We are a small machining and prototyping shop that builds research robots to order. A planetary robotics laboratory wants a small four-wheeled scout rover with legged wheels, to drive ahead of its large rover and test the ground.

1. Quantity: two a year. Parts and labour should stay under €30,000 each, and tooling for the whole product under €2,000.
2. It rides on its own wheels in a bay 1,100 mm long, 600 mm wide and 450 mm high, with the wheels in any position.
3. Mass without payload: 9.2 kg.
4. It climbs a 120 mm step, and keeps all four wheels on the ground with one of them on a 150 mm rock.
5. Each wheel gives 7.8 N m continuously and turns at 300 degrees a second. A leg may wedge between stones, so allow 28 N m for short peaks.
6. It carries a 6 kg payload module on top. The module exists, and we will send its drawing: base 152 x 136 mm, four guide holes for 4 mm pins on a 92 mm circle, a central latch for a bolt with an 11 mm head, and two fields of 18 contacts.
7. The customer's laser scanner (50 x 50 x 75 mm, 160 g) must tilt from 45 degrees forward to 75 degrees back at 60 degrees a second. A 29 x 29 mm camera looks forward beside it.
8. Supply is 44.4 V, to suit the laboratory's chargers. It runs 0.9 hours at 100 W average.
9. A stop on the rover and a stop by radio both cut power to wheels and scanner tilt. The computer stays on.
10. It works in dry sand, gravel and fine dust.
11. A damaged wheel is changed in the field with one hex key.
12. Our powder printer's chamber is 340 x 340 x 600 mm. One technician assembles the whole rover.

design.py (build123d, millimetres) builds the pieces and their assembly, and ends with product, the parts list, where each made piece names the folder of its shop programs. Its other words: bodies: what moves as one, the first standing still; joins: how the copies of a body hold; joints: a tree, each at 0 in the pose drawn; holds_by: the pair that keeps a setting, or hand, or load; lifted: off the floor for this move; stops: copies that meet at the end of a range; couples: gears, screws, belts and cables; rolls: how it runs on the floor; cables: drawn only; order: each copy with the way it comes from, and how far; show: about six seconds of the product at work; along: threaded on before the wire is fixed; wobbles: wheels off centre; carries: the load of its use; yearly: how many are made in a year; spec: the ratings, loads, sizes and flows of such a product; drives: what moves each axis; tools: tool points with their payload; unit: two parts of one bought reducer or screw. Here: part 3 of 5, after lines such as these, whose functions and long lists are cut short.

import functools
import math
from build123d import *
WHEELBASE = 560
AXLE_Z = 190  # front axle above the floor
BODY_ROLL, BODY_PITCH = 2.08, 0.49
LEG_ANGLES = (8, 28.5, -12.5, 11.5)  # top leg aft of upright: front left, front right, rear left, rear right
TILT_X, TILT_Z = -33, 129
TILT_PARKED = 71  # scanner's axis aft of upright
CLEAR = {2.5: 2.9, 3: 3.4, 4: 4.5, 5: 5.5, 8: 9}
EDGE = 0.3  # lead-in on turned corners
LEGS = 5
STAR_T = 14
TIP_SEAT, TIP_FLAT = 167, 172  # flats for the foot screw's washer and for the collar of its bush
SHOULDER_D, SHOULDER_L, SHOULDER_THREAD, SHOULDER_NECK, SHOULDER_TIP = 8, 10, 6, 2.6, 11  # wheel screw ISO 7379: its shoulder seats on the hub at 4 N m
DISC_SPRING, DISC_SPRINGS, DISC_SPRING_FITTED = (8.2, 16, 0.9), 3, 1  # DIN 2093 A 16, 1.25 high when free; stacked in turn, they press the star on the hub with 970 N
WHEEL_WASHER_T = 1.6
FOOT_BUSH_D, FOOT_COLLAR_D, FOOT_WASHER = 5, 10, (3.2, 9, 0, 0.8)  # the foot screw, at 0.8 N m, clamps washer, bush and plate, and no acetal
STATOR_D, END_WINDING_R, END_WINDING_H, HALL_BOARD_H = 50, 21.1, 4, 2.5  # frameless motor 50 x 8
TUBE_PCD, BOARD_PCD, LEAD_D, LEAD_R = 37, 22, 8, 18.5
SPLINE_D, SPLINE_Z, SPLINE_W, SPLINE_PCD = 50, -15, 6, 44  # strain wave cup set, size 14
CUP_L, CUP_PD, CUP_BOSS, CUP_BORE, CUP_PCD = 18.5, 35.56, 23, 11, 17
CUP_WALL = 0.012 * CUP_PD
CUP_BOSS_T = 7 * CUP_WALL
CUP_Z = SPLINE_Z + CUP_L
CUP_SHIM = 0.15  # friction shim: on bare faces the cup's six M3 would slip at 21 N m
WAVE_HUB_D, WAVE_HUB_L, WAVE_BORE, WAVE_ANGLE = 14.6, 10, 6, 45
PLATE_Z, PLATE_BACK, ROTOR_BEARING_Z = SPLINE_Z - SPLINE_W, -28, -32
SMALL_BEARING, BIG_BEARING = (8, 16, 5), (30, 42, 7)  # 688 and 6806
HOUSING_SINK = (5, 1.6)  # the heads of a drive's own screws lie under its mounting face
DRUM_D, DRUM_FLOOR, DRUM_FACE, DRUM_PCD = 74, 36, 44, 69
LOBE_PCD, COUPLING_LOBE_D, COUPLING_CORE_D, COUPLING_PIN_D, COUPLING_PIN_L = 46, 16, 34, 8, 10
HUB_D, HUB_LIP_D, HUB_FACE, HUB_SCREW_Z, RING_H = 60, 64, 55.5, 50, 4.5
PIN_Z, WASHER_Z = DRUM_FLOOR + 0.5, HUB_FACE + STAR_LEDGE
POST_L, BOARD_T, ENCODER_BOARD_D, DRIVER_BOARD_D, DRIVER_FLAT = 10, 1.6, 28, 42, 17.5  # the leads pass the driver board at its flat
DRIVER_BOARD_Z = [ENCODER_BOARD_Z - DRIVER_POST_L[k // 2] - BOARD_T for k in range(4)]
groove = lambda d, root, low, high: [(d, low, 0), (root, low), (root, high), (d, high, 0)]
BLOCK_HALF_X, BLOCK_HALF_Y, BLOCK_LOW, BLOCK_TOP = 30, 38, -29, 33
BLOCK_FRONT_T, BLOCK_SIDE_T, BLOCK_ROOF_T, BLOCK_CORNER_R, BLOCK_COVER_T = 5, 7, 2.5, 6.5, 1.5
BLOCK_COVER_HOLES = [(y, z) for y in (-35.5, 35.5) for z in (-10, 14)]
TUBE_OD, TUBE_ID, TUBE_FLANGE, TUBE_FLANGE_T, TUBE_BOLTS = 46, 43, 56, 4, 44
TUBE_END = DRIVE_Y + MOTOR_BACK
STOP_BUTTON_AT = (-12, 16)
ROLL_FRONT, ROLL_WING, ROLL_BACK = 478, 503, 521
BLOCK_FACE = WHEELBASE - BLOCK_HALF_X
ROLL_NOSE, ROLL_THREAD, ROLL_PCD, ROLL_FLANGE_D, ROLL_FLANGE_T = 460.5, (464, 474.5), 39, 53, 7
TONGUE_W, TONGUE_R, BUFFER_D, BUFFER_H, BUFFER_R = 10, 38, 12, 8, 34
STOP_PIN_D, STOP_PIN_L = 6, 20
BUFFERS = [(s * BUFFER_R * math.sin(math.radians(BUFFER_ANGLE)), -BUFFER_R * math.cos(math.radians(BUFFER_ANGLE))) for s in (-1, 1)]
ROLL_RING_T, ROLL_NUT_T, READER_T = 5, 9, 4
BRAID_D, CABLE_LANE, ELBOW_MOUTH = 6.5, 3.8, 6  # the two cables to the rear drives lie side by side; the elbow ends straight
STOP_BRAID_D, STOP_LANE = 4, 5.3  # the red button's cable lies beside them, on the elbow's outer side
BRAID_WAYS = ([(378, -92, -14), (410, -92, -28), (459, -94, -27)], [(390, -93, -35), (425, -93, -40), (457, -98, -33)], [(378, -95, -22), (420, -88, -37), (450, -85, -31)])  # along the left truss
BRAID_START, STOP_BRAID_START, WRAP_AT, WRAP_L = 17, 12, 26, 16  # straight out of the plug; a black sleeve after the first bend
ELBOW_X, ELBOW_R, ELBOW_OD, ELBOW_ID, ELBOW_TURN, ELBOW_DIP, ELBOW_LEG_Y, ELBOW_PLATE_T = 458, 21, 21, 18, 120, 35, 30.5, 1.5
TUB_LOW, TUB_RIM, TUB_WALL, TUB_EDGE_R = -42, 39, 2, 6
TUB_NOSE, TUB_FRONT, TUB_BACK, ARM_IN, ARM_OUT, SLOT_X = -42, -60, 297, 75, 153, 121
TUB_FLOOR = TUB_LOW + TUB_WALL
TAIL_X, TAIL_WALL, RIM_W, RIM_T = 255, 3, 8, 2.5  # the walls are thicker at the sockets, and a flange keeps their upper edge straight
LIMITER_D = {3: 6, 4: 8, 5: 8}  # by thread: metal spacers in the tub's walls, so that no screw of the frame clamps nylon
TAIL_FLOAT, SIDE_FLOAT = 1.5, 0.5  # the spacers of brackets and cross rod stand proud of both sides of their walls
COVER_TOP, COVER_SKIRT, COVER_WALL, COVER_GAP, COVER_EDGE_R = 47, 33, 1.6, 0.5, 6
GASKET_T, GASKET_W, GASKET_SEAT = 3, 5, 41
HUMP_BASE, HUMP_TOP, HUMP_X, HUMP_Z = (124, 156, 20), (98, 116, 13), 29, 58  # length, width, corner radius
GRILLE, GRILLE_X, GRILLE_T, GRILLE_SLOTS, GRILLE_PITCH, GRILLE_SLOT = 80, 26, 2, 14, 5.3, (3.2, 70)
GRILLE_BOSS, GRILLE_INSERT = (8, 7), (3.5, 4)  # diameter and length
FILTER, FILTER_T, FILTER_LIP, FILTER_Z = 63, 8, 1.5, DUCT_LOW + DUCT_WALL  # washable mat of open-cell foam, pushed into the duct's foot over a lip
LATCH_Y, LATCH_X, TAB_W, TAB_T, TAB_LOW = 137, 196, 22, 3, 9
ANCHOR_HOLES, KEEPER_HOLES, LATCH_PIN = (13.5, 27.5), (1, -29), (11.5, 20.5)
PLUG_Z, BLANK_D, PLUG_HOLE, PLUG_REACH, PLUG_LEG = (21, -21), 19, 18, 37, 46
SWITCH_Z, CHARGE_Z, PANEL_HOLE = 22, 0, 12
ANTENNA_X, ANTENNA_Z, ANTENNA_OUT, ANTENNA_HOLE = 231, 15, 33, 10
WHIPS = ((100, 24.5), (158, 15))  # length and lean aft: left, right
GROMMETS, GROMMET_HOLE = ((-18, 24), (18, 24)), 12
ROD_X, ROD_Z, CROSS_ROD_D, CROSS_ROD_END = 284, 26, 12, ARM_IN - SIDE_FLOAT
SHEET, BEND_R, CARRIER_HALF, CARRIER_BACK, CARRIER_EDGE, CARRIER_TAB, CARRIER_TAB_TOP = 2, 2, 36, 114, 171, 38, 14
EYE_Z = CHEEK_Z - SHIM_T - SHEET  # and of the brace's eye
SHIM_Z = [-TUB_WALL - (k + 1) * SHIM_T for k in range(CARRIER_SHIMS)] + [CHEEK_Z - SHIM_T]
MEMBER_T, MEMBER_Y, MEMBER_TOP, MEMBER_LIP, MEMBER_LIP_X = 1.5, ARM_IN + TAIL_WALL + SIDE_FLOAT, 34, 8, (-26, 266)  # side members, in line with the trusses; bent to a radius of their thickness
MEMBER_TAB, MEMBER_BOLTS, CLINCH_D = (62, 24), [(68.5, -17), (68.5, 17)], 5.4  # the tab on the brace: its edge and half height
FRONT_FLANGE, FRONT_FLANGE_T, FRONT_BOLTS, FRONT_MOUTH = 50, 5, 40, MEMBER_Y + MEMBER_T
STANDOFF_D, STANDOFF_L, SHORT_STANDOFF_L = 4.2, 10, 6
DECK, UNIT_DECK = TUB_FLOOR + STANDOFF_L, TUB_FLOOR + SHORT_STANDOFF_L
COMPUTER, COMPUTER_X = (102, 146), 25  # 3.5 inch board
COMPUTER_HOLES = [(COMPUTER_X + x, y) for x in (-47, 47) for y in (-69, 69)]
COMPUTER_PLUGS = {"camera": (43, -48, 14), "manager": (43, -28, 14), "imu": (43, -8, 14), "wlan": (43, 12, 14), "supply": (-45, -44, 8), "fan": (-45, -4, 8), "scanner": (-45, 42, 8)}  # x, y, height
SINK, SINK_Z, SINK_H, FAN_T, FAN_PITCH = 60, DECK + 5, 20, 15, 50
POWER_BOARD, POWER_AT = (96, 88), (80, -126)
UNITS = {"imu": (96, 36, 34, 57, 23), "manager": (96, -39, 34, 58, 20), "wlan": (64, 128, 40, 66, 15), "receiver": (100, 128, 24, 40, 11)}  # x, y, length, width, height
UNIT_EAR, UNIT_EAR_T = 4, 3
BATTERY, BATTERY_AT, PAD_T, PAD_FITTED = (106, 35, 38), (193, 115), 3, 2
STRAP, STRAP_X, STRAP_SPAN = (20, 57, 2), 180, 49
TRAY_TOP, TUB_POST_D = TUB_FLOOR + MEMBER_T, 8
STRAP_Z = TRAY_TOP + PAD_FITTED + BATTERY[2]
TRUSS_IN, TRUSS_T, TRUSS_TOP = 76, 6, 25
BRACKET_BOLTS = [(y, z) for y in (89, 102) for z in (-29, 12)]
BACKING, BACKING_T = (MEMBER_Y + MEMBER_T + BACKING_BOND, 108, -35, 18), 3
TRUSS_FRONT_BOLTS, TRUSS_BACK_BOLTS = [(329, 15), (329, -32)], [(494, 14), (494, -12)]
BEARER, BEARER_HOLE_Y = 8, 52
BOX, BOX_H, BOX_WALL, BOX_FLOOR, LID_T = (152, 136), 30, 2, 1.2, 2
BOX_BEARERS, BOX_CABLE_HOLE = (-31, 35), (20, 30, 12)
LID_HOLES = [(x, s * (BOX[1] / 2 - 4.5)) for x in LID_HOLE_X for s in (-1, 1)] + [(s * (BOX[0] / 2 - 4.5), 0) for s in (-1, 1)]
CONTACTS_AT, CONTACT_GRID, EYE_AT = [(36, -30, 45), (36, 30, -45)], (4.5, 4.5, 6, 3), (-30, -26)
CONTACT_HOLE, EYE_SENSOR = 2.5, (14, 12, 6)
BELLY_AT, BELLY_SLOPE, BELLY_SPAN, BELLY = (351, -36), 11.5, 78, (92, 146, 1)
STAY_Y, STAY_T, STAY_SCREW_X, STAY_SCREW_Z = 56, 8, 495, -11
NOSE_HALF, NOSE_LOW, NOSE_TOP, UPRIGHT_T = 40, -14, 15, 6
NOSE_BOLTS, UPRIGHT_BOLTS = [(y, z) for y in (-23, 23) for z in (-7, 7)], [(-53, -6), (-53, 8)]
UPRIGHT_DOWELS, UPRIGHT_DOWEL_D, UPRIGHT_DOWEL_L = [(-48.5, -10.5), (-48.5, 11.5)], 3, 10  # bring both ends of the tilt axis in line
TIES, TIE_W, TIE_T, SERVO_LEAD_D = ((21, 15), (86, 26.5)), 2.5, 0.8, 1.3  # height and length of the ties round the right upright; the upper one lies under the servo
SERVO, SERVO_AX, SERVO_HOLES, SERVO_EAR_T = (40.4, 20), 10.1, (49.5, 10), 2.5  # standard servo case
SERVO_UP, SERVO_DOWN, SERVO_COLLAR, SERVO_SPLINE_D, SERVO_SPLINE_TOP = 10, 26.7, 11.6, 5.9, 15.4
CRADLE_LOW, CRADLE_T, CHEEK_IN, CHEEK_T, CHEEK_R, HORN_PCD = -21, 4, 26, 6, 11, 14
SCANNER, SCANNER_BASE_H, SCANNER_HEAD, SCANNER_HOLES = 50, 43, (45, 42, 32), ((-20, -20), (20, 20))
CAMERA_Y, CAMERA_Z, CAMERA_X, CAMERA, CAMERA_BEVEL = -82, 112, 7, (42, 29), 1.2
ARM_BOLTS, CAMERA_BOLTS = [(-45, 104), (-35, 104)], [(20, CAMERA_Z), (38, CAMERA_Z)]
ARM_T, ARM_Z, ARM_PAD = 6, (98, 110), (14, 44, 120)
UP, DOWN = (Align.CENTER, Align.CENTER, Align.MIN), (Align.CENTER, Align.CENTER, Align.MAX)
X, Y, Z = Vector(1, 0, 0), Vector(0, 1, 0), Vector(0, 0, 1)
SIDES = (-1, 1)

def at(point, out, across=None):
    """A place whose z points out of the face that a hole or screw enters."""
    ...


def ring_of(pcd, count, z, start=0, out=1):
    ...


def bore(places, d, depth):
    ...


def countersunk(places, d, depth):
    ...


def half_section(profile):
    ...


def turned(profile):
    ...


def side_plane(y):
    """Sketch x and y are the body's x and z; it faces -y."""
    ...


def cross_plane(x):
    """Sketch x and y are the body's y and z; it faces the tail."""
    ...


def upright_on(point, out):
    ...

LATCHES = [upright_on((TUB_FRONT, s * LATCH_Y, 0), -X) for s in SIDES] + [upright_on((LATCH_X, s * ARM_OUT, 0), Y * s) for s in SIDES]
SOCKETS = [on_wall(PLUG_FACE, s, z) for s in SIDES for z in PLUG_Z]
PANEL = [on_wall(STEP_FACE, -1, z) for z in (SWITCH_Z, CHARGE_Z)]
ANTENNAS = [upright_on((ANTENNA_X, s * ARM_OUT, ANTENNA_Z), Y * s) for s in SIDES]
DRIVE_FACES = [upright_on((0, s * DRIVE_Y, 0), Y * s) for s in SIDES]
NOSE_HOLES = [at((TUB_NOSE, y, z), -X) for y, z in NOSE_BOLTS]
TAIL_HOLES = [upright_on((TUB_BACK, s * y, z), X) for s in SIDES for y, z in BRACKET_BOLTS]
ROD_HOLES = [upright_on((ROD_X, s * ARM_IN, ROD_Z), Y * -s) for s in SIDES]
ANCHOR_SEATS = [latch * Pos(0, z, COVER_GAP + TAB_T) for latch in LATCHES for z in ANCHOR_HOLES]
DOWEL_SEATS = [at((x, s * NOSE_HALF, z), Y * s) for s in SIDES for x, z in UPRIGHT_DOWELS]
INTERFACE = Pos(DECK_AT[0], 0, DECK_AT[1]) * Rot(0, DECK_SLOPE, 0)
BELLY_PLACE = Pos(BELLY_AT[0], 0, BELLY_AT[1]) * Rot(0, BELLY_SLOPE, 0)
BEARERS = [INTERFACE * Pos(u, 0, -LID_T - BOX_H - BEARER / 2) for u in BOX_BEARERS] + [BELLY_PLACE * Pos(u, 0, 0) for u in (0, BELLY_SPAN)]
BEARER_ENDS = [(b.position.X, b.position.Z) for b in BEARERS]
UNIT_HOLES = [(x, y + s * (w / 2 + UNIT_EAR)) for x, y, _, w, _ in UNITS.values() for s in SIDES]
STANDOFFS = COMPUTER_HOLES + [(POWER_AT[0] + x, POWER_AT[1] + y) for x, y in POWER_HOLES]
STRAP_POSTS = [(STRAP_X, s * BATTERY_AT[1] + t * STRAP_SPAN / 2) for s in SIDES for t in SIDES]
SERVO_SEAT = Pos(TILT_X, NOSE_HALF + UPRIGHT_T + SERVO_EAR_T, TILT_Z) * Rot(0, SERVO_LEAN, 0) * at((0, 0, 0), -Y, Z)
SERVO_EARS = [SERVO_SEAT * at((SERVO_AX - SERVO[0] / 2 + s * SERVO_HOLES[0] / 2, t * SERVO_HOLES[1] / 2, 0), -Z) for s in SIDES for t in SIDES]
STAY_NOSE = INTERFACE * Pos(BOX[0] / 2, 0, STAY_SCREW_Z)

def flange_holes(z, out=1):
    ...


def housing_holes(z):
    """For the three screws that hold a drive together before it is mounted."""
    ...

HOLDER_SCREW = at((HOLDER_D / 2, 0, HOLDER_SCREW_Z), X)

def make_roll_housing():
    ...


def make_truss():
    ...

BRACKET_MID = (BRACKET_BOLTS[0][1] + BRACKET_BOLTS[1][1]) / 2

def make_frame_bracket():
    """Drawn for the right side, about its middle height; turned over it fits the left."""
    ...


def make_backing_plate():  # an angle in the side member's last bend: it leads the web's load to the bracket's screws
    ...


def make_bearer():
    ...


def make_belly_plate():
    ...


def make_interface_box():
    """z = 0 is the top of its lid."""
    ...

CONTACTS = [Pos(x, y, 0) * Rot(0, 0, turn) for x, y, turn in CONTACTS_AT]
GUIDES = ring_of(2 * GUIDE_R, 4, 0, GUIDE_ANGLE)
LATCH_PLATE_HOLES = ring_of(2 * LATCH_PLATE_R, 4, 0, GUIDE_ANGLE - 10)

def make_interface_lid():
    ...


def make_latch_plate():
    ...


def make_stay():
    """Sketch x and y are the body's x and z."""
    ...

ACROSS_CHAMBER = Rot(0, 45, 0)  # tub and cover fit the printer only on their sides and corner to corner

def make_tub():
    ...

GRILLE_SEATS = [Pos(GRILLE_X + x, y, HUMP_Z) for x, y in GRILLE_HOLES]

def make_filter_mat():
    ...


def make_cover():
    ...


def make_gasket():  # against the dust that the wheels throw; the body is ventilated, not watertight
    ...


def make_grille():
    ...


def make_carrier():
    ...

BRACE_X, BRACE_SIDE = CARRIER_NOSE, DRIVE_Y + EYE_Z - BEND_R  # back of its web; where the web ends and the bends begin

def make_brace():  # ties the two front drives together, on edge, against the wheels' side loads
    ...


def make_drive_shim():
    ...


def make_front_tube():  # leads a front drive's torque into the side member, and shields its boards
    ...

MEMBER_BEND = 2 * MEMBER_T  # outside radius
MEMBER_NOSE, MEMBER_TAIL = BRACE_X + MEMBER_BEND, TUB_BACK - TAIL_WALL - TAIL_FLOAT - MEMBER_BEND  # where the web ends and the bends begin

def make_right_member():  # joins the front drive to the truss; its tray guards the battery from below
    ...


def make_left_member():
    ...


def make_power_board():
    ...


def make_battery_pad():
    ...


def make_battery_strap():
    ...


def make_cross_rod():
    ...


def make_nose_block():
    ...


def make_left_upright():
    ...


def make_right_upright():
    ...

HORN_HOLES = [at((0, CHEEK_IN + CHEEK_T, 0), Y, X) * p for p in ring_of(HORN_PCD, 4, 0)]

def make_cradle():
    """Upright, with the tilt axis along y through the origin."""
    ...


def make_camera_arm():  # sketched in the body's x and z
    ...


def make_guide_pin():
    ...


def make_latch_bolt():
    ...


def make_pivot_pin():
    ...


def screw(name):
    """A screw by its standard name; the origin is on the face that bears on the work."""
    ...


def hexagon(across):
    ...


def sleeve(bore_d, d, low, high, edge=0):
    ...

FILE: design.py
def make_nut(thread, across, high):
    with BuildPart() as nut:
        extrude(hexagon(across), high)
        Hole(thread / 2)
    return nut.part


def make_standard_nut(thread, across, high):  # ISO 4032
    corners, bevel = across / math.cos(math.radians(30)), 0.135 * high
    with BuildPart() as nut:
        add(make_nut(thread, across, high))
        revolve(half_section([(0, 0), (across, 0), (corners + 0.01, bevel), (corners + 0.01, high - bevel), (across, high), (0, high)]), Axis.Z, mode=Mode.INTERSECT)
    return nut.part


def ball_track(size, play=0):
    d, od, width = size
    with BuildPart() as track:
        with Locations((0, 0, width / 2)):
            Torus((d + od) / 4, 0.15 * (od - d) + play)
    return track.part


def make_inner_ring(size):
    d, od, width = size
    with BuildPart() as ring:
        add(sleeve(d, d + 0.32 * (od - d), 0, width, EDGE))
        add(ball_track(size, 0.04), mode=Mode.SUBTRACT)
    return ring.part


def make_outer_ring(size):
    """With its row of balls and the two seals."""
    d, od, width = size
    seal, lip = d + 0.34 * (od - d), d + 0.7 * (od - d)
    with BuildPart() as ring:
        revolve(half_section([(seal, 0.3, 0), (lip, 0.3), (lip, 0, 0), (od, 0), (od, width), (lip, width, 0), (lip, width - 0.3), (seal, width - 0.3, 0)]), Axis.Z)
        add(ball_track(size))
    return ring.part


def make_circlip(groove, t, lug, back):
    inner = groove / 2
    with BuildPart() as clip:
        with BuildSketch():
            with Locations((0, 0.2 * back)):
                Circle(inner + 0.8 * back)
            Rectangle(2.4 * lug, inner + lug, align=(Align.CENTER, Align.MAX))
            Circle(inner + lug, mode=Mode.INTERSECT)
            Circle(inner, mode=Mode.SUBTRACT)
            Rectangle(0.7 * lug, 2 * inner + lug, align=(Align.CENTER, Align.MAX), mode=Mode.SUBTRACT)
        extrude(amount=t)
    return clip.part


def make_o_ring(bore_d, cord):
    with BuildPart() as ring:
        Torus((bore_d + cord) / 2, cord / 2)
    return ring.part


def make_shaft_seal(d, od, w):
    return turned([(d + 1.5, 0.2, 0), (d + 3, 0.2, 0), (d + 3, 2.8), (od - 2, 2.8), (od - 2, 0, 0), (od, 0), (od, w), (d + 2, w, 0), (d + 2, 2.6), (d, 1.1)])


def make_wave_washer():
    wave = lambda d: Edge.make_spline([(d / 2 * math.cos(a), d / 2 * math.sin(a), 0.35 + 0.35 * math.cos(3 * a)) for a in (math.radians(10 * k) for k in range(36))], periodic=True)
    with BuildPart() as washer:
        extrude(Face.make_surface_from_curves(wave(12.8), wave(15.6)), 0.2, dir=Z)
    return washer.part


def make_disc_spring():
    d, od, t = DISC_SPRING
    half = DISC_SPRING_FITTED / 2
    return turned([(d, half - t), (od, -half), (od, t - half), (d, half)])


def make_shoulder_screw():
    """The origin is on the shoulder's end."""
    top = SHOULDER_L + 5.5
    with BuildPart() as bolt:
        revolve(half_section([(0, -SHOULDER_TIP), (SHOULDER_THREAD, -SHOULDER_TIP, 0.6), (SHOULDER_THREAD, -SHOULDER_NECK, 0), (4.58, -SHOULDER_NECK), (4.58, 0), (SHOULDER_D, 0, 0.2),
                              (SHOULDER_D, SHOULDER_L), (13, SHOULDER_L, 0), (13, top, 0.5), (0, top)]), Axis.Z)
        extrude(Plane.XY.offset(top) * hexagon(4), -3.3, mode=Mode.SUBTRACT)
    return bolt.part


def make_stator():
    with BuildPart() as stack:
        add(sleeve(35, STATOR_D, 0, 8))
        with PolarLocations(17.5, 18):
            Box(2.4, 1.2, 8, align=UP, mode=Mode.SUBTRACT)  # slot mouths
    return stack.part


def make_windings():
    outer, inner, tall = END_WINDING_R + 2.3, END_WINDING_R - 2.3, END_WINDING_H
    with BuildPart() as coils:
        with Locations((0, 0, -tall / 2), (0, 0, 8 + tall / 2)):
            Cylinder(outer, tall)
            Cylinder(inner, tall, mode=Mode.SUBTRACT)
        ends = coils.edges().filter_by(GeomType.CIRCLE).group_by(Axis.Z)
        chamfer(ends[0] + ends[-1], 1.2)
        with Locations((0, 0, -tall), (0, 0, 8 + tall)):
            with PolarLocations((outer + inner) / 2, 18):
                Box(outer - inner + 2, 0.83, 6, mode=Mode.SUBTRACT)  # between the coils
    return coils.part


def make_hall_board():
    """A half ring on the rear end winding; its three sensors reach in beside the magnets, 120 electrical degrees apart."""
    with BuildPart() as board:
        with BuildSketch(Plane.XY.offset(-END_WINDING_H)):
            Circle(END_WINDING_R + 2)
            Circle(17.9, mode=Mode.SUBTRACT)
            Rectangle(STATOR_D, STATOR_D, align=(Align.CENTER, Align.MAX), mode=Mode.SUBTRACT)
        extrude(amount=-1.2)
        with Locations(*[Rot(0, 0, 90 + 12 * k) * Pos(18.15, 0, -0.2) for k in (-1, 0, 1)]):
            Box(1, 2.8, END_WINDING_H + 0.8, align=DOWN)
        with Locations((0, END_WINDING_R, -END_WINDING_H)), GridLocations(1.4, 0, 5, 1):
            Box(1.2, 1.2, HALL_BOARD_H, align=DOWN)  # pads of the five sensor leads
    return board.part


def make_rotor():
    with BuildPart() as rotor:
        add(sleeve(26, 33.8, -2, 10))
        with PolarLocations(16.9, 20):
            Box(4.2, 0.5, 30, mode=Mode.SUBTRACT)  # between the magnets
    return rotor.part


def make_circular_spline():
    """The reducer's three parts have z toward the motor, from the seat of this ring."""
    with BuildPart() as ring:
        Cylinder(SPLINE_D / 2, SPLINE_W, align=UP)
        chamfer(ring.edges().filter_by(GeomType.CIRCLE), 0.5)
        Hole(0.501 * CUP_PD)
        with PolarLocations(SPLINE_PCD / 2, 6):
            Hole(1.75)
    return ring.part


def make_flexspline():
    r, t, low, boss = 0.4965 * CUP_PD, CUP_WALL, -CUP_L, CUP_BOSS / 2
    with BuildPart() as cup:
        with BuildSketch(Plane.XZ):
            Polygon((0, low), (boss, low), (boss, low + t / 2), (r - 4 * t, low + t / 2), (r - t / 2, low + 4 * t), (r - t / 2, -t), (r, 0), (r, SPLINE_W), (r - 1.5 * t, SPLINE_W),
                    (r - 1.5 * t, low + 4.5 * t), (r - 4.5 * t, low + 1.5 * t), (boss, low + 1.5 * t), (boss, low + CUP_BOSS_T), (0, low + CUP_BOSS_T), align=None)
        revolve(axis=Axis.Z)
        Hole(CUP_BORE / 2)
        with PolarLocations(CUP_PCD / 2, 6):
            Hole(1.75)
    return cup.part


SET_SCREWS = [at(out * (WAVE_BORE / 2 + 4) + Z * (WAVE_HUB_L - 2), out) for out in (-Y, X)]


def make_wave_generator():
    ball, track = 0.07 * CUP_PD, 0.41 * CUP_PD
    with BuildPart() as plug:
        Cylinder(0.475 * CUP_PD, SPLINE_W - 0.3, align=UP)
        with BuildSketch(Plane.XY.offset(SPLINE_W)):  # gap between the races of its thin bearing
            Circle(track + 0.4 * ball)
            Circle(track - 0.4 * ball, mode=Mode.SUBTRACT)
        extrude(amount=-SPLINE_W / 2, mode=Mode.SUBTRACT)
        with Locations((0, 0, SPLINE_W / 2)):
            with PolarLocations(track, 23):
                Sphere(ball / 2)
        Cylinder(WAVE_HUB_D / 2, WAVE_HUB_L, align=UP)
        Hole(WAVE_BORE / 2)
        bore([p * Pos(0, 0, 0.3) for p in SET_SCREWS], 3, WAVE_HUB_D / 2)
    return plug.part


def make_post(length):
    with BuildPart() as post:
        extrude(hexagon(5), length)
        Cylinder(1.25, 6, align=DOWN)
        bore([Pos(0, 0, length)], 2.5, 6)
    return post.part


def make_lock_nut():
    with BuildPart() as nut:
        revolve(half_section([(30, 0), (38, 0), (45, 2), (45, ROLL_NUT_T), (30, ROLL_NUT_T)]), Axis.Z)
        with PolarLocations(22.5, 4):
            Box(4, 5, ROLL_NUT_T, align=UP, mode=Mode.SUBTRACT)
    return nut.part


def make_roll_ring():
    return turned([(30, 0), (33.6, 0, 0), (33.6, 1), (43, 1), (43, ROLL_RING_T), (30, ROLL_RING_T)])


def make_roll_reader():
    with BuildPart() as reader:
        with BuildSketch():
            with Locations((0, BUFFERS[0][1])):
                SlotCenterToCenter(2 * BUFFERS[1][0], 13)
            with Locations((0, -26)):
                RectangleRounded(30, 14, 3)
            Circle(23, mode=Mode.SUBTRACT)
            with Locations(*BUFFERS):
                Circle(CLEAR[3] / 2, mode=Mode.SUBTRACT)
        extrude(amount=-READER_T)
    return reader.part


def make_buffer():
    return turned([(STOP_PIN_D - 0.3, 0, 0), (BUFFER_D, 0, 0), (BUFFER_D, BUFFER_H, 0.6), (STOP_PIN_D - 0.3, BUFFER_H, 0)])


def make_friction_shim():
    with BuildPart() as shim:
        Cylinder(CUP_BOSS / 2, CUP_SHIM, align=UP)
        Hole(CUP_BORE / 2 + 0.1)
        with PolarLocations(CUP_PCD / 2, 6):
            Hole(1.75)
    return shim.part


def make_stop_body():
    return turned([(0, -19), (15, -19), (15, -10), (16, -10), (16, 0), (19, 0), (19, 7.5), (21, 7.5), (21, 9), (0, 9)])


def make_stop_head():
    return turned([(0, 9), (12, 9), (12, 11), (23, 11, 0.6), (23, 20, 0, 2.5), (0, 20.6)])


def make_vent():
    return turned([(0, -4), (5, -4), (5, 0), (8.5, 0), (8.5, 4), (16, 4, 0.6), (16, 9, 1.2), (3, 9), (3, 12), (0, 12)])


def make_contact_block():
    with BuildPart() as block:
        with Locations((0, 0, -LID_T)):
            Box(29, 15, 3, align=DOWN)
            with GridLocations(*CONTACT_GRID):
                Cylinder(0.9, LID_T + 3.5, align=UP)
                Cylinder(CONTACT_HOLE / 2 - 0.03, LID_T, align=UP)  # insulating collars fill the lid's holes
    return block.part


def make_docking_sensor():
    with BuildPart() as sensor:
        Box(*EYE_SENSOR, align=DOWN)
    return sensor.part


def make_socket():
    """Push-pull panel socket; the plug goes 8 into it."""
    return turned([(0, -15), (PLUG_HOLE, -15), (PLUG_HOLE, 0), (23, 0), (23, 2), (19, 4), (12, 4), (12, -4), (0, -4)])


def make_plug():
    """Elbow plug; its cable leaves along +x."""
    grip = [p for k in range(6) for p in ((16.5, 8 + 3.6 * k, 0), (16.5, 10.8 + 3.6 * k, 0), (15.5, 10.8 + 3.6 * k), (15.5, 11.6 + 3.6 * k))]
    with BuildPart() as plug:
        revolve(half_section([(0, -4), (12, -4), (12, 4), (15, 4), (15, 8), *grip, (17, 29.6), (17, PLUG_REACH + 8, 2), (0, PLUG_REACH + 8)]), Axis.Z)
        with Locations(*ring_of(16.6, 8, 8, 22.5)):
            Box(1, 1.2, 21, align=UP, mode=Mode.SUBTRACT)  # lengthwise grooves of the grip
        with Locations(*ring_of(17, 2, PLUG_REACH + 8, 90)):
            Box(3, 17, 4, align=DOWN, mode=Mode.SUBTRACT)  # spanner flats of the end cap
        add(turned([(0, 0), (13, 0), (13, 15), (15, 15), (15, 22, 0), (14, 22), (14, 23), (16, 23, 0), (16, PLUG_LEG, 1.5), (0, PLUG_LEG)]).moved(at((0, 0, PLUG_REACH), X)))
    return plug.part


def make_main_switch():
    return turned([(0, -20), (10, -20), (10, -10), (PANEL_HOLE, -10), (PANEL_HOLE, 0), (17, 0), (17, 1), (12, 3), (9, 3), (9, 6, 1), (0, 6)])


def make_charge_socket():
    return turned([(0, -14), (PANEL_HOLE, -14), (PANEL_HOLE, 0), (16, 0), (16, 9, 1.5), (0, 9)])


def make_antenna_socket():
    return turned([(0, -11), (ANTENNA_HOLE, -11), (ANTENNA_HOLE, 0), (17, 0), (17, 1.5), (11, 1.5), (11, 8), (6.35, 8), (6.35, 15), (0, 15)])


def make_whip(length):
    """Screws onto its socket along z; the whip stands along y from the knuckle."""
    rings = [corner for z in (34, 36.5, 39) for corner in groove(12, 11.2, z, z + 0.8)]
    with BuildPart() as whip:
        revolve(half_section([(6.35, 9), (10, 9), (10, 20), (12, 20), (12, ANTENNA_OUT), (0, ANTENNA_OUT), (0, 15), (6.35, 15)]), Axis.Z)
        add(turned([(0, -8), (13, -8, 3), (13, 20), *rings, (11, 0.5 * length), (6 if length < 120 else 4, length, 1), (0, length)]).moved(at((0, 0, ANTENNA_OUT), Y)))
    return whip.part


def make_latch_anchor():
    """Like the other parts of the latch: z out of the tub's wall, y up."""
    seat, (out, high) = COVER_GAP + TAB_T, LATCH_PIN
    with BuildPart() as anchor:
        with BuildSketch(Plane.XY.offset(seat)):
            with Locations((0, high)):
                RectangleRounded(14, 23, 2)
        extrude(amount=3)
        with BuildSketch(Plane.YZ.offset(5.5), Plane.YZ.offset(-7)):
            with Locations((high, out)):
                Circle(4.5)
                Rectangle(9, out - seat, align=(Align.CENTER, Align.MAX))
        extrude(amount=1.5)
        bore([at((7, high, out), X)], 3, 14)
        countersunk([Pos(0, z, seat + 3) for z in ANCHOR_HOLES], 3, 3)
    return anchor.part


def make_latch_handle():
    out, high = LATCH_PIN
    with BuildPart() as handle:
        with Locations(at((0, high, out), X)):
            Cylinder(4.4, 10)
        with Locations(at((0, high, out), Y)):
            Cylinder(3.4, high + 16, align=DOWN)
        with Locations((0, -16, out)):
            Sphere(6)
        with Locations(at((0, -16, out), (0, -0.6, 0.8))):
            Cylinder(3.2, 12, align=UP)
        with Locations(at((0, -16 - 7.2, out + 9.6), X)):
            Cylinder(3.6, 30)
        with Locations(*[at((0, y, out), Y) for y in (9, 3, -3)]):
            Cylinder(4.2, 1.6)  # ribs
        bore([at((6, high, out), X)], 2.7, 12)  # tight on its pin: an unhooked handle stays swung up while the cover is moved
    return handle.part


def make_latch_keeper():
    with BuildPart() as keeper:
        with BuildSketch():
            with Locations((0, sum(KEEPER_HOLES) / 2)):
                RectangleRounded(16, KEEPER_HOLES[0] - KEEPER_HOLES[1] + 9, 3)
            with Locations(*[(0, z) for z in KEEPER_HOLES]):
                Circle(1.6, mode=Mode.SUBTRACT)
        extrude(amount=1.5)
        with BuildSketch(Plane((0, -11.3, 0), x_dir=-X, z_dir=Y)):
            with Locations((0, 8.5)):
                RectangleRounded(16, 17, 3)
            with Locations((0, LATCH_PIN[0] + 5)):
                SlotCenterToCenter(10, 7.4, 90, mode=Mode.SUBTRACT)
        extrude(amount=2.5)
    return keeper.part


def make_clinch_nut():
    return turned([(4, -0.9, 0), (CLINCH_D, -0.9, 0), (CLINCH_D, 0), (7.9, 0, 0), (7.9, 2), (4, 2, 0)])


def make_cable_tie(length):
    """Round an upright and the lead on its front edge."""
    with BuildPart() as tie:
        with BuildSketch():
            with Locations(((length - SERVO_LEAD_D) / 2, 0)):
                RectangleRounded(length + SERVO_LEAD_D + 2 * TIE_T, UPRIGHT_T + 2 * TIE_T, TIE_T)
                Rectangle(length + SERVO_LEAD_D, UPRIGHT_T, mode=Mode.SUBTRACT)
        extrude(amount=TIE_W / 2, both=True)
        with Locations((8, -UPRIGHT_T / 2)):
            Box(4.5, 3.5, 4.5, align=(Align.CENTER, Align.MAX, Align.CENTER))
    return tie.part


def make_cable_bush():
    return turned([(18, -12, 0.6), (22.06, -12, 0.6), (22.06, 0), (25, 0, 0), (25, 2.5, 0.6), (18, 2.5, 1)])


def make_cord_grip():
    with BuildPart() as grip:
        revolve(half_section([(0, -1), (ELBOW_ID + 0.8, -1, 0.6), (ELBOW_ID + 0.8, 4), (ELBOW_OD, 4, 0), (ELBOW_OD, 6, 0.6), (0, 6)]), Axis.Z)
        bore(ring_of(2 * CABLE_LANE, 2, 6), BRAID_D, 7)
        bore([Pos(0, STOP_LANE, 6)], STOP_BRAID_D, 7)
    return grip.part


def make_grommet(panel):
    with BuildPart() as grommet:
        revolve(half_section([(8, -panel - 2), (GROMMET_HOLE, -panel - 2), (GROMMET_HOLE + 1.6, -panel), (GROMMET_HOLE, -panel), (GROMMET_HOLE, 0), (16, 0), (16, 2, 0.8), (8, 2)]), Axis.Z)
    return grommet.part


SINK_FEET = [(x, y) for x in (-25, 25) for y in (-25, 25)]


def make_computer():
    with BuildPart() as computer:
        Box(*COMPUTER, BOARD_T, align=UP)
        with Locations((0, 0, BOARD_T)):
            Box(31, 24, SINK_Z - DECK - BOARD_T, align=UP)  # processor
            with Locations((0, 52)):
                Box(68, 30, 6, align=UP)  # memory
            with Locations((-10, -52)):
                Box(51, 30, 5, align=UP)  # storage drive
            for x, y, high in COMPUTER_PLUGS.values():
                with Locations((x, y)):
                    Box(high + 1, 16, high, align=UP)
        bore([Pos(x - COMPUTER_X, y, BOARD_T) for x, y in COMPUTER_HOLES], 3.2, BOARD_T)
    return computer.part


def make_heat_sink():
    with BuildPart() as sink:
        Box(SINK, SINK, SINK_H, align=UP)
        with Locations(*[(0, 4.2 * k, 4) for k in range(-4, 5)]):
            Box(SINK, 3, SINK_H, align=UP, mode=Mode.SUBTRACT)
        with Locations(*[(0, s * 25.5, 4) for s in SIDES]):
            Box(40, 10, SINK_H, align=UP, mode=Mode.SUBTRACT)
        bore([Pos(x, y, SINK_H) for x, y in SINK_FEET], 3, 8)
    return sink.part


def make_fan_frame():
    with BuildPart() as frame:
        with BuildSketch():
            RectangleRounded(SINK, SINK, 4)
            Circle(28.5, mode=Mode.SUBTRACT)
            with GridLocations(FAN_PITCH, FAN_PITCH, 2, 2):
                Circle(2.15, mode=Mode.SUBTRACT)
        extrude(amount=FAN_T)
        Cylinder(14.5, 2.4, align=UP)
        with PolarLocations(21.5, 3):
            Box(16, 3.8, 2.4, align=UP)
    return frame.part


def make_fan_rotor():
    with BuildPart() as rotor:
        with Locations((0, 0, 2.4)):
            Cylinder(14.5, FAN_T - 2.9, align=UP)
        with Locations(*[p * Rot(38, 0, 0) for p in ring_of(40, 7, 8.6)]):
            Box(13.6, 15, 0.9)
    return rotor.part


def make_unit(name):
    """A closed module with two mounting ears."""
    _, _, length, width, high = UNITS[name]
    with BuildPart() as unit:
        with BuildSketch():
            RectangleRounded(length, width, 3)
        extrude(amount=high)
        with BuildSketch():
            RectangleRounded(14, width + 4 * UNIT_EAR, 3)
            with GridLocations(0, width + 2 * UNIT_EAR, 1, 2):
                Circle(1.6, mode=Mode.SUBTRACT)
        extrude(amount=UNIT_EAR_T)
    return unit.part


def make_battery():
    with BuildPart() as pack:
        Box(*BATTERY, align=UP)
        fillet(pack.edges().filter_by(Axis.X), 2)
    return pack.part


def make_servo_case():
    length, width = SERVO
    middle = (SERVO_AX - length / 2, 0)
    with BuildPart() as case:
        with BuildSketch(Plane.XY.offset(-SERVO_DOWN)):
            with Locations(middle):
                RectangleRounded(length, width, 1)
        extrude(amount=SERVO_DOWN + SERVO_UP)
        with BuildSketch(Plane.XY.offset(4.9), Plane.XY.offset(-17.5)):  # seams
            with Locations(middle):
                Rectangle(length + 1, width + 1)
                Rectangle(length - 0.5, width - 0.5, mode=Mode.SUBTRACT)
        extrude(amount=0.25, mode=Mode.SUBTRACT)
        with BuildSketch():
            with Locations(middle):
                RectangleRounded(54.5, width, 1.6)
                with GridLocations(*SERVO_HOLES, 2, 2):
                    Circle(2.2, mode=Mode.SUBTRACT)
        extrude(amount=SERVO_EAR_T)
        Cylinder(6.5, SERVO_COLLAR, align=UP)
        with Locations((-8, 0)):
            Cylinder(5, SERVO_COLLAR, align=UP)
        bore([Pos(0, 0, SERVO_COLLAR)], SERVO_SPLINE_D + 0.4, 2)
        with Locations((SERVO_AX, 0, 4 - SERVO_DOWN)):
            Box(3, 4.5, 1.9, mode=Mode.SUBTRACT)  # where the lead comes out
    return case.part


def make_servo_output():
    with BuildPart() as output:
        with Locations((0, 0, SERVO_SPLINE_TOP)):
            Cylinder(SERVO_SPLINE_D / 2, SERVO_SPLINE_TOP - SERVO_COLLAR + 2, align=DOWN)
            with PolarLocations(SERVO_SPLINE_D / 2, 25):
                Box(0.59, 0.31, 3.4, align=DOWN, mode=Mode.SUBTRACT)  # between the teeth
            Hole(1.5, 4.8)
    return output.part


HORN_FACE = SERVO_SEAT.position.Y - CHEEK_IN - CHEEK_T


def make_servo_horn():  # 25-tooth servo spline
    low, back = SERVO_COLLAR + 0.5, HORN_FACE - 2.5
    with BuildPart() as horn:
        revolve(half_section([(SERVO_SPLINE_D, low), (8.4, low), (8.4, back), (20, back), (20, HORN_FACE), (3.2, HORN_FACE, 0), (3.2, SERVO_SPLINE_TOP, 0), (SERVO_SPLINE_D, SERVO_SPLINE_TOP)]), Axis.Z)
        bore(ring_of(HORN_PCD, 4, HORN_FACE), 2.7, 2.5)
    return horn.part


def make_scanner_base():
    low = CRADLE_LOW + CRADLE_T
    with BuildPart() as base:
        with BuildSketch(Plane.XY.offset(low)):
            RectangleRounded(SCANNER, SCANNER, 2.5)
        extrude(amount=SCANNER_BASE_H)
        chamfer(base.edges().group_by(Axis.Z)[-1], 1)
        with Locations((-SCANNER / 2, 0, low + 25)):
            Box(2.4, 30, 28)  # lamp panel
            with Locations((-1.2, 0, -7)):
                Box(0.6, 18, 10, mode=Mode.SUBTRACT)  # field of the type plate
            with Locations((-1.2, -6, 2), (-1.2, 6, 2)):
                Cylinder(1, 0.6, rotation=(0, 90, 0))  # lamps
        with BuildSketch(Plane.XY.offset(low + SCANNER_BASE_H - 3)):  # seam
            Rectangle(SCANNER + 1, SCANNER + 1)
            RectangleRounded(SCANNER - 0.8, SCANNER - 0.8, 2.1, mode=Mode.SUBTRACT)
        extrude(amount=0.4, mode=Mode.SUBTRACT)
        with Locations(*[(-SCANNER / 2, s * 12, low) for s in SIDES]):
            Box(4, 8, 8, align=UP, mode=Mode.SUBTRACT)
        bore([at((x, y, low), -Z) for x, y in SCANNER_HOLES], 3, 6)
    return base.part


def make_scanner_head():
    low, (root, top, high) = CRADLE_LOW + CRADLE_T + SCANNER_BASE_H, SCANNER_HEAD
    return turned([(0, low), (root, low), (top - 0.6, low + high - 5), (top, low + high - 5), (top, low + high, 1), (0, low + high)])


def make_camera():
    """z points forward from the front of its body."""
    length, width = CAMERA
    with BuildPart() as camera:
        Box(width, width, length, align=DOWN)
        chamfer(camera.edges().filter_by(Axis.Z), CAMERA_BEVEL)
        with Locations(*[(s * width / 2, 4 - width / 2) for s in SIDES]):
            Box(0.6, 0.4, length, align=DOWN, mode=Mode.SUBTRACT)  # seam of its base
        bore([at((-width / 2, 0, CAMERA_X - x), -X) for x, _ in CAMERA_BOLTS], 3, 4.5)
    return camera.part


def make_camera_panel():
    """The cover over its top and outer side."""
    length, width = CAMERA
    with BuildSketch() as body:
        Rectangle(width, width)
        chamfer(body.vertices(), CAMERA_BEVEL)
    with BuildPart() as panel:
        with BuildSketch(Plane.XY.offset(-1)):
            with Locations((width / 2 + 0.4, width / 2 + 0.4)):
                RectangleRounded(width - 2, width - 7, 1.5, align=Align.MAX)
            add(body.sketch, mode=Mode.SUBTRACT)
        extrude(amount=5 - length)
    return panel.part


def make_lens_mount():  # C mount, 1 inch x 32
    with BuildPart() as mount:
        with BuildSketch():
            RectangleRounded(CAMERA[1], CAMERA[1], 2)
        extrude(amount=2)
        Cylinder(14, 13, align=UP)
        bore([Pos(0, 0, 13)], 25.4, 6)
    return mount.part


def make_lens():
    ribs = [p for z in (38, 43, 48, 52) for p in ((39, z, 0), (37.6, z), (37.6, z + 1), (39, z + 1, 0))]
    return turned([(0, 9), (25.4, 9), (25.4, 13), (38, 13), (38, 17), (42, 17, 0.8), (42, 24, 0), (40.6, 24), (40.6, 25), (42, 25, 0), (42, 34, 0.8), (39, 34), *ribs, (39, 56), (57, 63), (57, 71, 0.8), (53, 71), (53, 67), (30, 66), (0, 69)])


def make_camera_plug():
    return turned([(0, -CAMERA[0] - 30), (9, -CAMERA[0] - 30, 1), (11, -CAMERA[0] - 26), (11, -CAMERA[0] - 14, 0), (10, -CAMERA[0] - 14), (10, -CAMERA[0] - 12), (12, -CAMERA[0] - 12), (12, -CAMERA[0]), (0, -CAMERA[0])])


# ================================================================ the whole rover
BODY = Pos(0, 0, AXLE_Z) * Rot(0, BODY_PITCH, 0) * Rot(BODY_ROLL, 0, 0)
AXLE = BODY * Pos(WHEELBASE, 0, 0) * Rot(-BODY_ROLL, 0, 0)
TILT = BODY * Pos(TILT_X, 0, TILT_Z) * Rot(0, TILT_PARKED, 0)
DECK_PLACE = BODY * INTERFACE
DRIVES = [frame * face for frame in (BODY, AXLE) for face in DRIVE_FACES]
WHEELS = [drive * Rot(0, 0, 90 + side * angle) for drive, side, angle in zip(DRIVES, SIDES * 2, LEG_ANGLES)]
DRIVERS = [drive * Pos(0, 0, z + BOARD_T) * Rot(0, 180, 0) for drive, z in zip(DRIVES, DRIVER_BOARD_Z)]
LEG_PLACES = [wheel * leg for wheel in WHEELS for leg in ring_of(0, LEGS, HUB_FACE + STAR_T / 2)]
TUBES = [AXLE * upright_on((0, 0, 0), Y * s) for s in SIDES]
FRONT_TUBES = [BODY * upright_on((0, 0, 0), Y * s) for s in SIDES]
MEMBER_SEATS = [BODY * at((BRACE_X, s * y, z), X) for s in SIDES for y, z in MEMBER_BOLTS]
BACKING_X = MEMBER_TAIL + MEMBER_BEND - MEMBER_T - BACKING_T
ROLLER = AXLE * cross_plane(-WHEELBASE).location  # z is the body's x
CAMERA_PLACE = BODY * upright_on((CAMERA_X, CAMERA_Y, CAMERA_Z), -X)
BRACKETS = [BODY * Pos(0, 0, BRACKET_MID) * Rot(turn, 0, 0) for turn in (180, 0)]
PLUGS = [BODY * socket * Rot(0, 0, 180 * (k > 1)) for k, socket in enumerate(SOCKETS)]
BRAID_PLUGS = [(PLUGS[0], BRAID_START), (PLUGS[1], BRAID_START), (PLUGS[0] * Pos(0, -STOP_LANE, 0), STOP_BRAID_START)]
BRAID_BENDS = [(plug * Pos(PLUG_LEG + start, 0, PLUG_REACH)).position for plug, start in BRAID_PLUGS]
WRAPS = [at(bend, (BODY * Pos(*corners[0])).position - bend) for bend, corners in zip(BRAID_BENDS, BRAID_WAYS)]
STOP_PLACE = AXLE * Pos(*STOP_BUTTON_AT, BLOCK_TOP)
PIVOT = TILT * at((0, 0, 0), -Y)
ROD_ENDS = [BODY * at((ROD_X, s * FRONT_MOUTH, ROD_Z), Y * s) for s in SIDES]
ROLL_STOPS = [BODY * at((ROLL_BACK, y, z), X) for y, z in BUFFERS]
FLIP = Rot(180, 0, 0)
lift = lambda z: Pos(0, 0, z)
REDUCER_SEAT = lift(SPLINE_Z) * FLIP
DISC_SPRING_SEATS = [lift(WASHER_Z + WHEEL_WASHER_T + (k + 0.5) * DISC_SPRING_FITTED) * Rot(180 * k, 0, 0) for k in range(DISC_SPRINGS)]
WAVE_SEAT = REDUCER_SEAT * Rot(0, 0, WAVE_ANGLE)
HORN = TILT * at((0, SERVO_SEAT.position.Y, 0), -Y, X)


def each(frames, *places):
    return [frame * place for frame in frames for place in places]


def copies(piece, places):
    return [place * piece for place in places]


# Every screw that goes into metal is set with medium thread lock; it also seals the rear axle's through threads. Those of the reducers are class 12.9.
SCREWS = {  # name: standard, places
    "Foot screw": ("ISO4762 M3x14", each(LEG_PLACES, at((TIP_SEAT - FOOT_WASHER[3], 0, 0), -X))),
    "Hub screw": ("ISO4762 M4x12", each(WHEELS, *ring_of(LOBE_PCD, LEGS, HUB_SCREW_Z))),
    "Hub ring screw": ("ISO7380 M2.5x8", each(WHEELS, *ring_of(DRUM_PCD, LEGS, DRUM_FACE + RING_H, 180 / LEGS))),
    "Cup screw": ("ISO4762 M3x12", each(WHEELS, *ring_of(CUP_PCD, 6, CUP_Z - CUP_BOSS_T - 2, out=-1))),
    "Spline screw": ("ISO4762 M3x20", each(DRIVES, *ring_of(SPLINE_PCD, 6, PLATE_BACK, out=-1))),
    "Set screw": ("ISO4026 M3x4", each(each(DRIVES, WAVE_SEAT), *SET_SCREWS)),
    "Holder screw": ("ISO4026 M3x4", each(WHEELS, HOLDER_SCREW)),
    "Housing screw": ("ISO7380 M2.5x10", each(DRIVES, *housing_holes(HOUSING_SINK[1]))),
    "Front drive screw": ("ISO4762 M3x20", each(DRIVES[:2], *flange_holes(EYE_Z, -1))),
    "Rear drive screw": ("ISO4762 M3x12", each(DRIVES[2:], *flange_holes(0, -1))),
    "Driver screw": ("ISO7380 M2.5x6", each(DRIVERS, *ring_of(BOARD_PCD, 3, BOARD_T, 90))),
    "Tube screw": ("ISO4762 M3x10", each(TUBES, *ring_of(TUBE_PCD, 6, TUBE_END - 4, out=-1))),
    "Front tube screw": ("ISO4762 M3x10", each(FRONT_TUBES, *ring_of(TUBE_PCD, 6, TUBE_END - 4, out=-1))),
    "Member screw": ("ISO7380 M4x8", each(FRONT_TUBES, *ring_of(FRONT_BOLTS * math.sqrt(2), 4, MEMBER_Y, 45, -1))),
    "Brace screw": ("ISO7380 M4x8", each(MEMBER_SEATS, lift(MEMBER_T))),
    "Axle screw": ("ISO7380 M4x10", each(TUBES, *ring_of(TUBE_BOLTS * math.sqrt(2), 4, BLOCK_HALF_Y + TUBE_FLANGE_T, 45))),
    "Block cover screw": ("ISO7380 M2.5x5", [AXLE * at((BLOCK_HALF_X + BLOCK_COVER_T, y, z), X) for y, z in BLOCK_COVER_HOLES]),
    "Roll shaft screw": ("ISO4762 M4x12", each([ROLLER], *ring_of(ROLL_PCD, 6, BLOCK_FACE + BLOCK_FRONT_T))),
    "Reader screw": ("ISO4762 M3x10", [BODY * at((ROLL_FRONT - READER_T, y, z), -X) for y, z in BUFFERS]),
    "Elbow screw": ("ISO4762 M3x35", [BODY * at((ELBOW_X, s * ELBOW_LEG_Y, 0), -X) for s in SIDES]),

    "Truss bolt": ("ISO4762 M5x12", [BODY * at((x, s * (TRUSS_IN + TRUSS_T), z), Y * s) for s in SIDES for x, z in TRUSS_FRONT_BOLTS]),
    "Roll housing bolt": ("ISO4762 M5x12", [BODY * at((x, s * (TRUSS_IN + TRUSS_T), z), Y * s) for s in SIDES for x, z in TRUSS_BACK_BOLTS]),
    "Truss screw": ("ISO7380 M4x12", [BODY * at((x, s * (TRUSS_IN + TRUSS_T), z), Y * s) for s in SIDES for x, z in BEARER_ENDS]),
    "Bracket screw": ("ISO4762 M4x16", [BODY * at((BACKING_X, s * y, z), -X) for s in SIDES for y, z in BRACKET_BOLTS]),
    "Cross rod bolt": ("ISO4017 M5x16", each(ROD_ENDS, lift(1))),
    "Belly screw": ("ISO7380 M3x8", [BODY * b * at((0, s * BEARER_HOLE_Y, -BEARER / 2 - BELLY[2]), -Z) for b in BEARERS[2:] for s in SIDES]),
    "Box screw": ("ISO7380 M3x8", [BODY * b * Pos(0, s * BEARER_HOLE_Y, BEARER / 2 + BOX_FLOOR) for b in BEARERS[:2] for s in SIDES]),
    "Lid screw": ("ISO7380 M3x6", [DECK_PLACE * Pos(x, y, 0) for x, y in LID_HOLES]),
    "Latch plate screw": ("ISO7380 M3x6", each([DECK_PLACE], *LATCH_PLATE_HOLES)),
    "Stay nose screw": ("ISO7380 M3x6", [BODY * STAY_NOSE * at((-BOX_WALL, s * STAY_Y, 0), -X) for s in SIDES]),
    "Stay foot screw": ("ISO7380 M3x8", [BODY * Pos(STAY_SCREW_X, s * STAY_Y, TRUSS_TOP + 4) for s in SIDES]),
    "Nose screw": ("ISO4762 M4x14", [BODY * at((BRACE_X, y, z), X) for y, z in NOSE_BOLTS]),
    "Upright screw": ("ISO7380 M4x12", [BODY * at((x, s * (NOSE_HALF + UPRIGHT_T), z), Y * s) for s in SIDES for x, z in UPRIGHT_BOLTS]),
    "Servo screw": ("ISO7380 M3x8", each([BODY], *SERVO_EARS)),
    "Horn screw": ("ISO7380 M2.5x8", [TILT * hole * lift(2.5) for hole in HORN_HOLES]),
    "Horn centre screw": ("ISO7380 M3x5", [HORN * lift(HORN_FACE)]),
    "Scanner screw": ("ISO7380 M3x8", [TILT * at((x, y, CRADLE_LOW), -Z) for x, y in SCANNER_HOLES]),
    "Camera arm screw": ("ISO7380 M3x12", [BODY * at((x, -NOSE_HALF - UPRIGHT_T - ARM_T, z), -Y) for x, z in ARM_BOLTS]),
    "Camera screw": ("ISO4762 M3x25", [BODY * at((x, -NOSE_HALF - UPRIGHT_T, z), Y) for x, z in CAMERA_BOLTS]),
    "Board screw": ("ISO7380 M3x8", [BODY * Pos(x, y, DECK + BOARD_T) for x, y in STANDOFFS]),
    "Unit screw": ("ISO7380 M3x8", [BODY * Pos(x, y, UNIT_DECK + UNIT_EAR_T) for x, y in UNIT_HOLES]),
    "Fan screw": ("ISO4762 M3x20", [BODY * Pos(COMPUTER_X + x, y, SINK_Z + SINK_H + FAN_T) for x, y in SINK_FEET]),
    "Strap screw": ("TAPPING 2.9x9.5", [BODY * Pos(x, y, STRAP_Z + STRAP[2]) for x, y in STRAP_POSTS]),
    "Keeper screw": ("TAPPING 2.9x9.5", [BODY * latch * Pos(0, z, 1.5) for latch in LATCHES for z in KEEPER_HOLES]),
    "Grille screw": ("ISO10642 M2.5x6", [BODY * seat * lift(GRILLE_T) for seat in GRILLE_SEATS]),
    "Anchor screw": ("ISO10642 M3x6", [BODY * seat * lift(3) for seat in ANCHOR_SEATS]),
}


def screws(name):
    standard, places = SCREWS[name]
    return copies(screw(standard), places)


if __name__ == "__main__":
    assembly = Compound(children=[
        # front body
        BODY * ACROSS_CHAMBER.inverse() * make_tub(),  # Tub-1
        BODY * ACROSS_CHAMBER.inverse() * make_cover(),  # Cover-1
        BODY * lift(GASKET_SEAT - GASKET_T) * make_gasket(),  # Gasket-1
        BODY * Pos(GRILLE_X, 0, HUMP_Z) * make_grille(),  # Grille-1
        BODY * Pos(COMPUTER_X, 0, FILTER_Z) * make_filter_mat(),  # Filter mat-1
        BODY * make_carrier(),  # Axle carrier-1
        BODY * make_brace(),  # Axle brace-1
        *copies(make_clinch_nut(), each(MEMBER_SEATS, lift(-SHEET) * FLIP)),  # Brace nut
        BODY * make_left_member(),  # Left side member-1
        BODY * make_right_member(),  # Right side member-1
        *copies(make_front_tube(), FRONT_TUBES),  # Front tube
        *copies(sleeve(3.2, LIMITER_D[3], -TUB_WALL, 0), each(DRIVES[:2], *flange_holes(0))),  # Drive spacer
        *copies(sleeve(4.3, LIMITER_D[4], -TUB_WALL, 0), each([BODY], *NOSE_HOLES)),  # Nose spacer
        *copies(sleeve(4.3, LIMITER_D[4], -TAIL_WALL - TAIL_FLOAT, TAIL_FLOAT), each([BODY], *TAIL_HOLES)),  # Tail spacer
        *copies(sleeve(5.3, LIMITER_D[5], -TAIL_WALL - SIDE_FLOAT, SIDE_FLOAT), each([BODY], *ROD_HOLES)),  # Rod spacer
        *copies(make_drive_shim(), each(DRIVES[:2], *map(lift, SHIM_Z))),  # Drive shim
        BODY * at((ROD_X, 0, ROD_Z), Y) * make_cross_rod(),  # Cross rod-1
        *copies(sleeve(5.3, 10, 0, 1), ROD_ENDS),  # Cross rod washer
        *copies(make_latch_anchor(), each([BODY], *LATCHES)),  # Latch anchor
        *copies(sleeve(3, 4, -TAB_T, 0), each([BODY], *ANCHOR_SEATS)),  # Anchor insert
        *copies(sleeve(2.5, GRILLE_INSERT[0], -GRILLE_INSERT[1], 0), each([BODY], *GRILLE_SEATS)),  # Grille insert
        *copies(make_latch_handle(), each([BODY], *LATCHES)),  # Latch handle
        *copies(sleeve(0, 3, 0, 16, 0.3), [BODY * latch * at((-8, *LATCH_PIN[::-1]), X) for latch in LATCHES]),  # Latch pin
        *copies(make_latch_keeper(), each([BODY], *LATCHES)),  # Latch keeper
        *copies(make_grommet(TUB_WALL), [BODY * at((TUB_NOSE, y, z), -X) for y, z in GROMMETS]),  # Grommet
        *copies(make_socket(), each([BODY], *SOCKETS)),  # Socket
        *copies(make_nut(PLUG_HOLE, 21, 3), [BODY * s * lift(-TAIL_WALL - 3) for s in SOCKETS]),  # Socket nut
        *copies(make_plug(), PLUGS),  # Elbow plug
        *copies(sleeve(BRAID_D, BRAID_D + 1.6, WRAP_AT, WRAP_AT + WRAP_L), WRAPS[:2]),  # Cable sleeve
        WRAPS[2] * sleeve(STOP_BRAID_D, STOP_BRAID_D + 1.6, WRAP_AT, WRAP_AT + WRAP_L),  # Stop cable sleeve-1
        BODY * PANEL[0] * make_main_switch(),  # Main switch-1
        BODY * PANEL[1] * make_charge_socket(),  # Charge socket-1
        *copies(make_nut(PANEL_HOLE, 15, 2.5), [BODY * p * lift(-TUB_WALL - 2.5) for p in PANEL]),  # Panel nut
        *copies(make_antenna_socket(), each([BODY], *ANTENNAS)),  # Antenna socket
        *copies(make_nut(ANTENNA_HOLE, 13, 2.5), [BODY * a * lift(-TUB_WALL - 2.5) for a in ANTENNAS]),  # Antenna nut
        BODY * ANTENNAS[0] * Rot(0, 0, -WHIPS[0][1]) * make_whip(WHIPS[0][0]),  # Short antenna-1
        BODY * ANTENNAS[1] * Rot(0, 0, WHIPS[1][1]) * make_whip(WHIPS[1][0]),  # Long antenna-1
        # electronics
        *copies(sleeve(3, STANDOFF_D, 0, STANDOFF_L), [BODY * Pos(x, y, TUB_FLOOR) for x, y in STANDOFFS]),  # Standoff
        *copies(sleeve(3, STANDOFF_D, 0, SHORT_STANDOFF_L), [BODY * Pos(x, y, TUB_FLOOR) for x, y in UNIT_HOLES]),  # Short standoff
        BODY * Pos(COMPUTER_X, 0, DECK) * make_computer(),  # Computer-1
        BODY * Pos(COMPUTER_X, 0, SINK_Z) * make_heat_sink(),  # Heat sink-1
        BODY * Pos(COMPUTER_X, 0, SINK_Z + SINK_H) * make_fan_frame(),  # Fan frame-1
        BODY * Pos(COMPUTER_X, 0, SINK_Z + SINK_H) * make_fan_rotor(),  # Fan rotor-1
        BODY * Pos(*POWER_AT, DECK) * make_power_board(),  # Power board-1
        BODY * Pos(*UNITS["imu"][:2], UNIT_DECK) * make_unit("imu"),  # Inertial unit-1
        BODY * Pos(*UNITS["manager"][:2], UNIT_DECK) * make_unit("manager"),  # Battery manager-1
        BODY * Pos(*UNITS["wlan"][:2], UNIT_DECK) * make_unit("wlan"),  # Wireless module-1
        BODY * Pos(*UNITS["receiver"][:2], UNIT_DECK) * make_unit("receiver"),  # Stop receiver-1
        *copies(make_battery_pad(), [BODY * Pos(BATTERY_AT[0], s * BATTERY_AT[1], TRAY_TOP) for s in SIDES]),  # Battery pad
        *copies(make_battery(), [BODY * Pos(BATTERY_AT[0], s * BATTERY_AT[1], TRAY_TOP + PAD_FITTED) for s in SIDES]),  # Battery
        *copies(make_battery_strap(), [BODY * Pos(STRAP_X, s * BATTERY_AT[1], STRAP_Z) for s in SIDES]),  # Battery strap
        # sensor head
        BODY * make_nose_block(),  # Nose block-1
        *copies(sleeve(0, UPRIGHT_DOWEL_D, 0, UPRIGHT_DOWEL_L, 0.3), [BODY * seat * lift(-UPRIGHT_DOWEL_L / 2) for seat in DOWEL_SEATS]),  # Upright dowel
        BODY * side_plane(-NOSE_HALF).location * make_left_upright(),  # Left upright-1
        BODY * side_plane(NOSE_HALF + UPRIGHT_T).location * make_right_upright(),  # Right upright-1
        BODY * Pos(TUB_FRONT, NOSE_HALF + UPRIGHT_T / 2, TIES[0][0]) * make_cable_tie(TIES[0][1]),  # Lower cable tie-1
        BODY * Pos(TUB_FRONT, NOSE_HALF + UPRIGHT_T / 2, TIES[1][0]) * make_cable_tie(TIES[1][1]),  # Upper cable tie-1
        PIVOT * lift(NOSE_HALF + 1) * make_outer_ring(SMALL_BEARING),  # Tilt bearing outer-1
        PIVOT * lift(NOSE_HALF + 1) * make_inner_ring(SMALL_BEARING),  # Tilt bearing inner-1
        PIVOT * make_pivot_pin(),  # Pivot pin-1
        PIVOT * lift(NOSE_HALF + UPRIGHT_T) * make_circlip(7.6, 0.8, 3.2, 1.5),  # Pivot circlip-1
        TILT * make_cradle(),  # Cradle-1
        TILT * make_scanner_base(),  # Scanner base-1
        TILT * make_scanner_head(),  # Scanner head-1
        BODY * SERVO_SEAT * make_servo_case(),  # Servo case-1
        HORN * make_servo_output(),  # Servo output-1
        HORN * make_servo_horn(),  # Servo horn-1
        BODY * side_plane(-NOSE_HALF - UPRIGHT_T).location * make_camera_arm(),  # Camera arm-1
        CAMERA_PLACE * make_camera(),  # Camera-1
        CAMERA_PLACE * make_camera_panel(),  # Camera panel-1
        CAMERA_PLACE * make_lens_mount(),  # Lens mount-1
        CAMERA_PLACE * make_camera_plug(),  # Camera plug-1
        CAMERA_PLACE * make_lens(),  # Lens-1
        # trusses and payload interface
        *copies(make_frame_bracket(), BRACKETS),  # Frame bracket
        *copies(make_backing_plate(), [b * cross_plane(BACKING_X).location for b in BRACKETS]),  # Backing plate
        *copies(make_truss(), [BODY * side_plane(y).location for y in (-TRUSS_IN, TRUSS_IN + TRUSS_T)]),  # Truss
        *copies(make_bearer(), each([BODY], *BEARERS)),  # Bearer
        BODY * BELLY_PLACE * Pos(BELLY_SPAN / 2, 0, -BEARER / 2 - BELLY[2]) * make_belly_plate(),  # Belly plate-1
        DECK_PLACE * make_interface_box(),  # Interface box-1
        DECK_PLACE * Pos(*BOX_CABLE_HOLE[:2], -LID_T - BOX_H) * FLIP * make_grommet(BOX_FLOOR),  # Box grommet-1
        DECK_PLACE * make_interface_lid(),  # Interface lid-1
        DECK_PLACE * make_latch_plate(),  # Latch plate-1
        DECK_PLACE * make_latch_bolt(),  # Latch bolt-1
        *copies(make_guide_pin(), each([DECK_PLACE], *GUIDES)),  # Guide pin
        *copies(make_standard_nut(4, 7, 3.2), each([DECK_PLACE * lift(-LID_T - 3.2)], *GUIDES)),  # Guide nut
        *copies(make_contact_block(), each([DECK_PLACE], *CONTACTS)),  # Contact block
        DECK_PLACE * Pos(*EYE_AT, 0) * sleeve(0, 7.9, -LID_T, -0.5),  # Docking window-1
        DECK_PLACE * Pos(*EYE_AT, -LID_T) * make_docking_sensor(),  # Docking sensor-1
        *copies(make_stay(), [BODY * side_plane(s * STAY_Y).location for s in SIDES]),  # Stay
        # roll joint
        BODY * make_roll_housing(),  # Roll housing-1
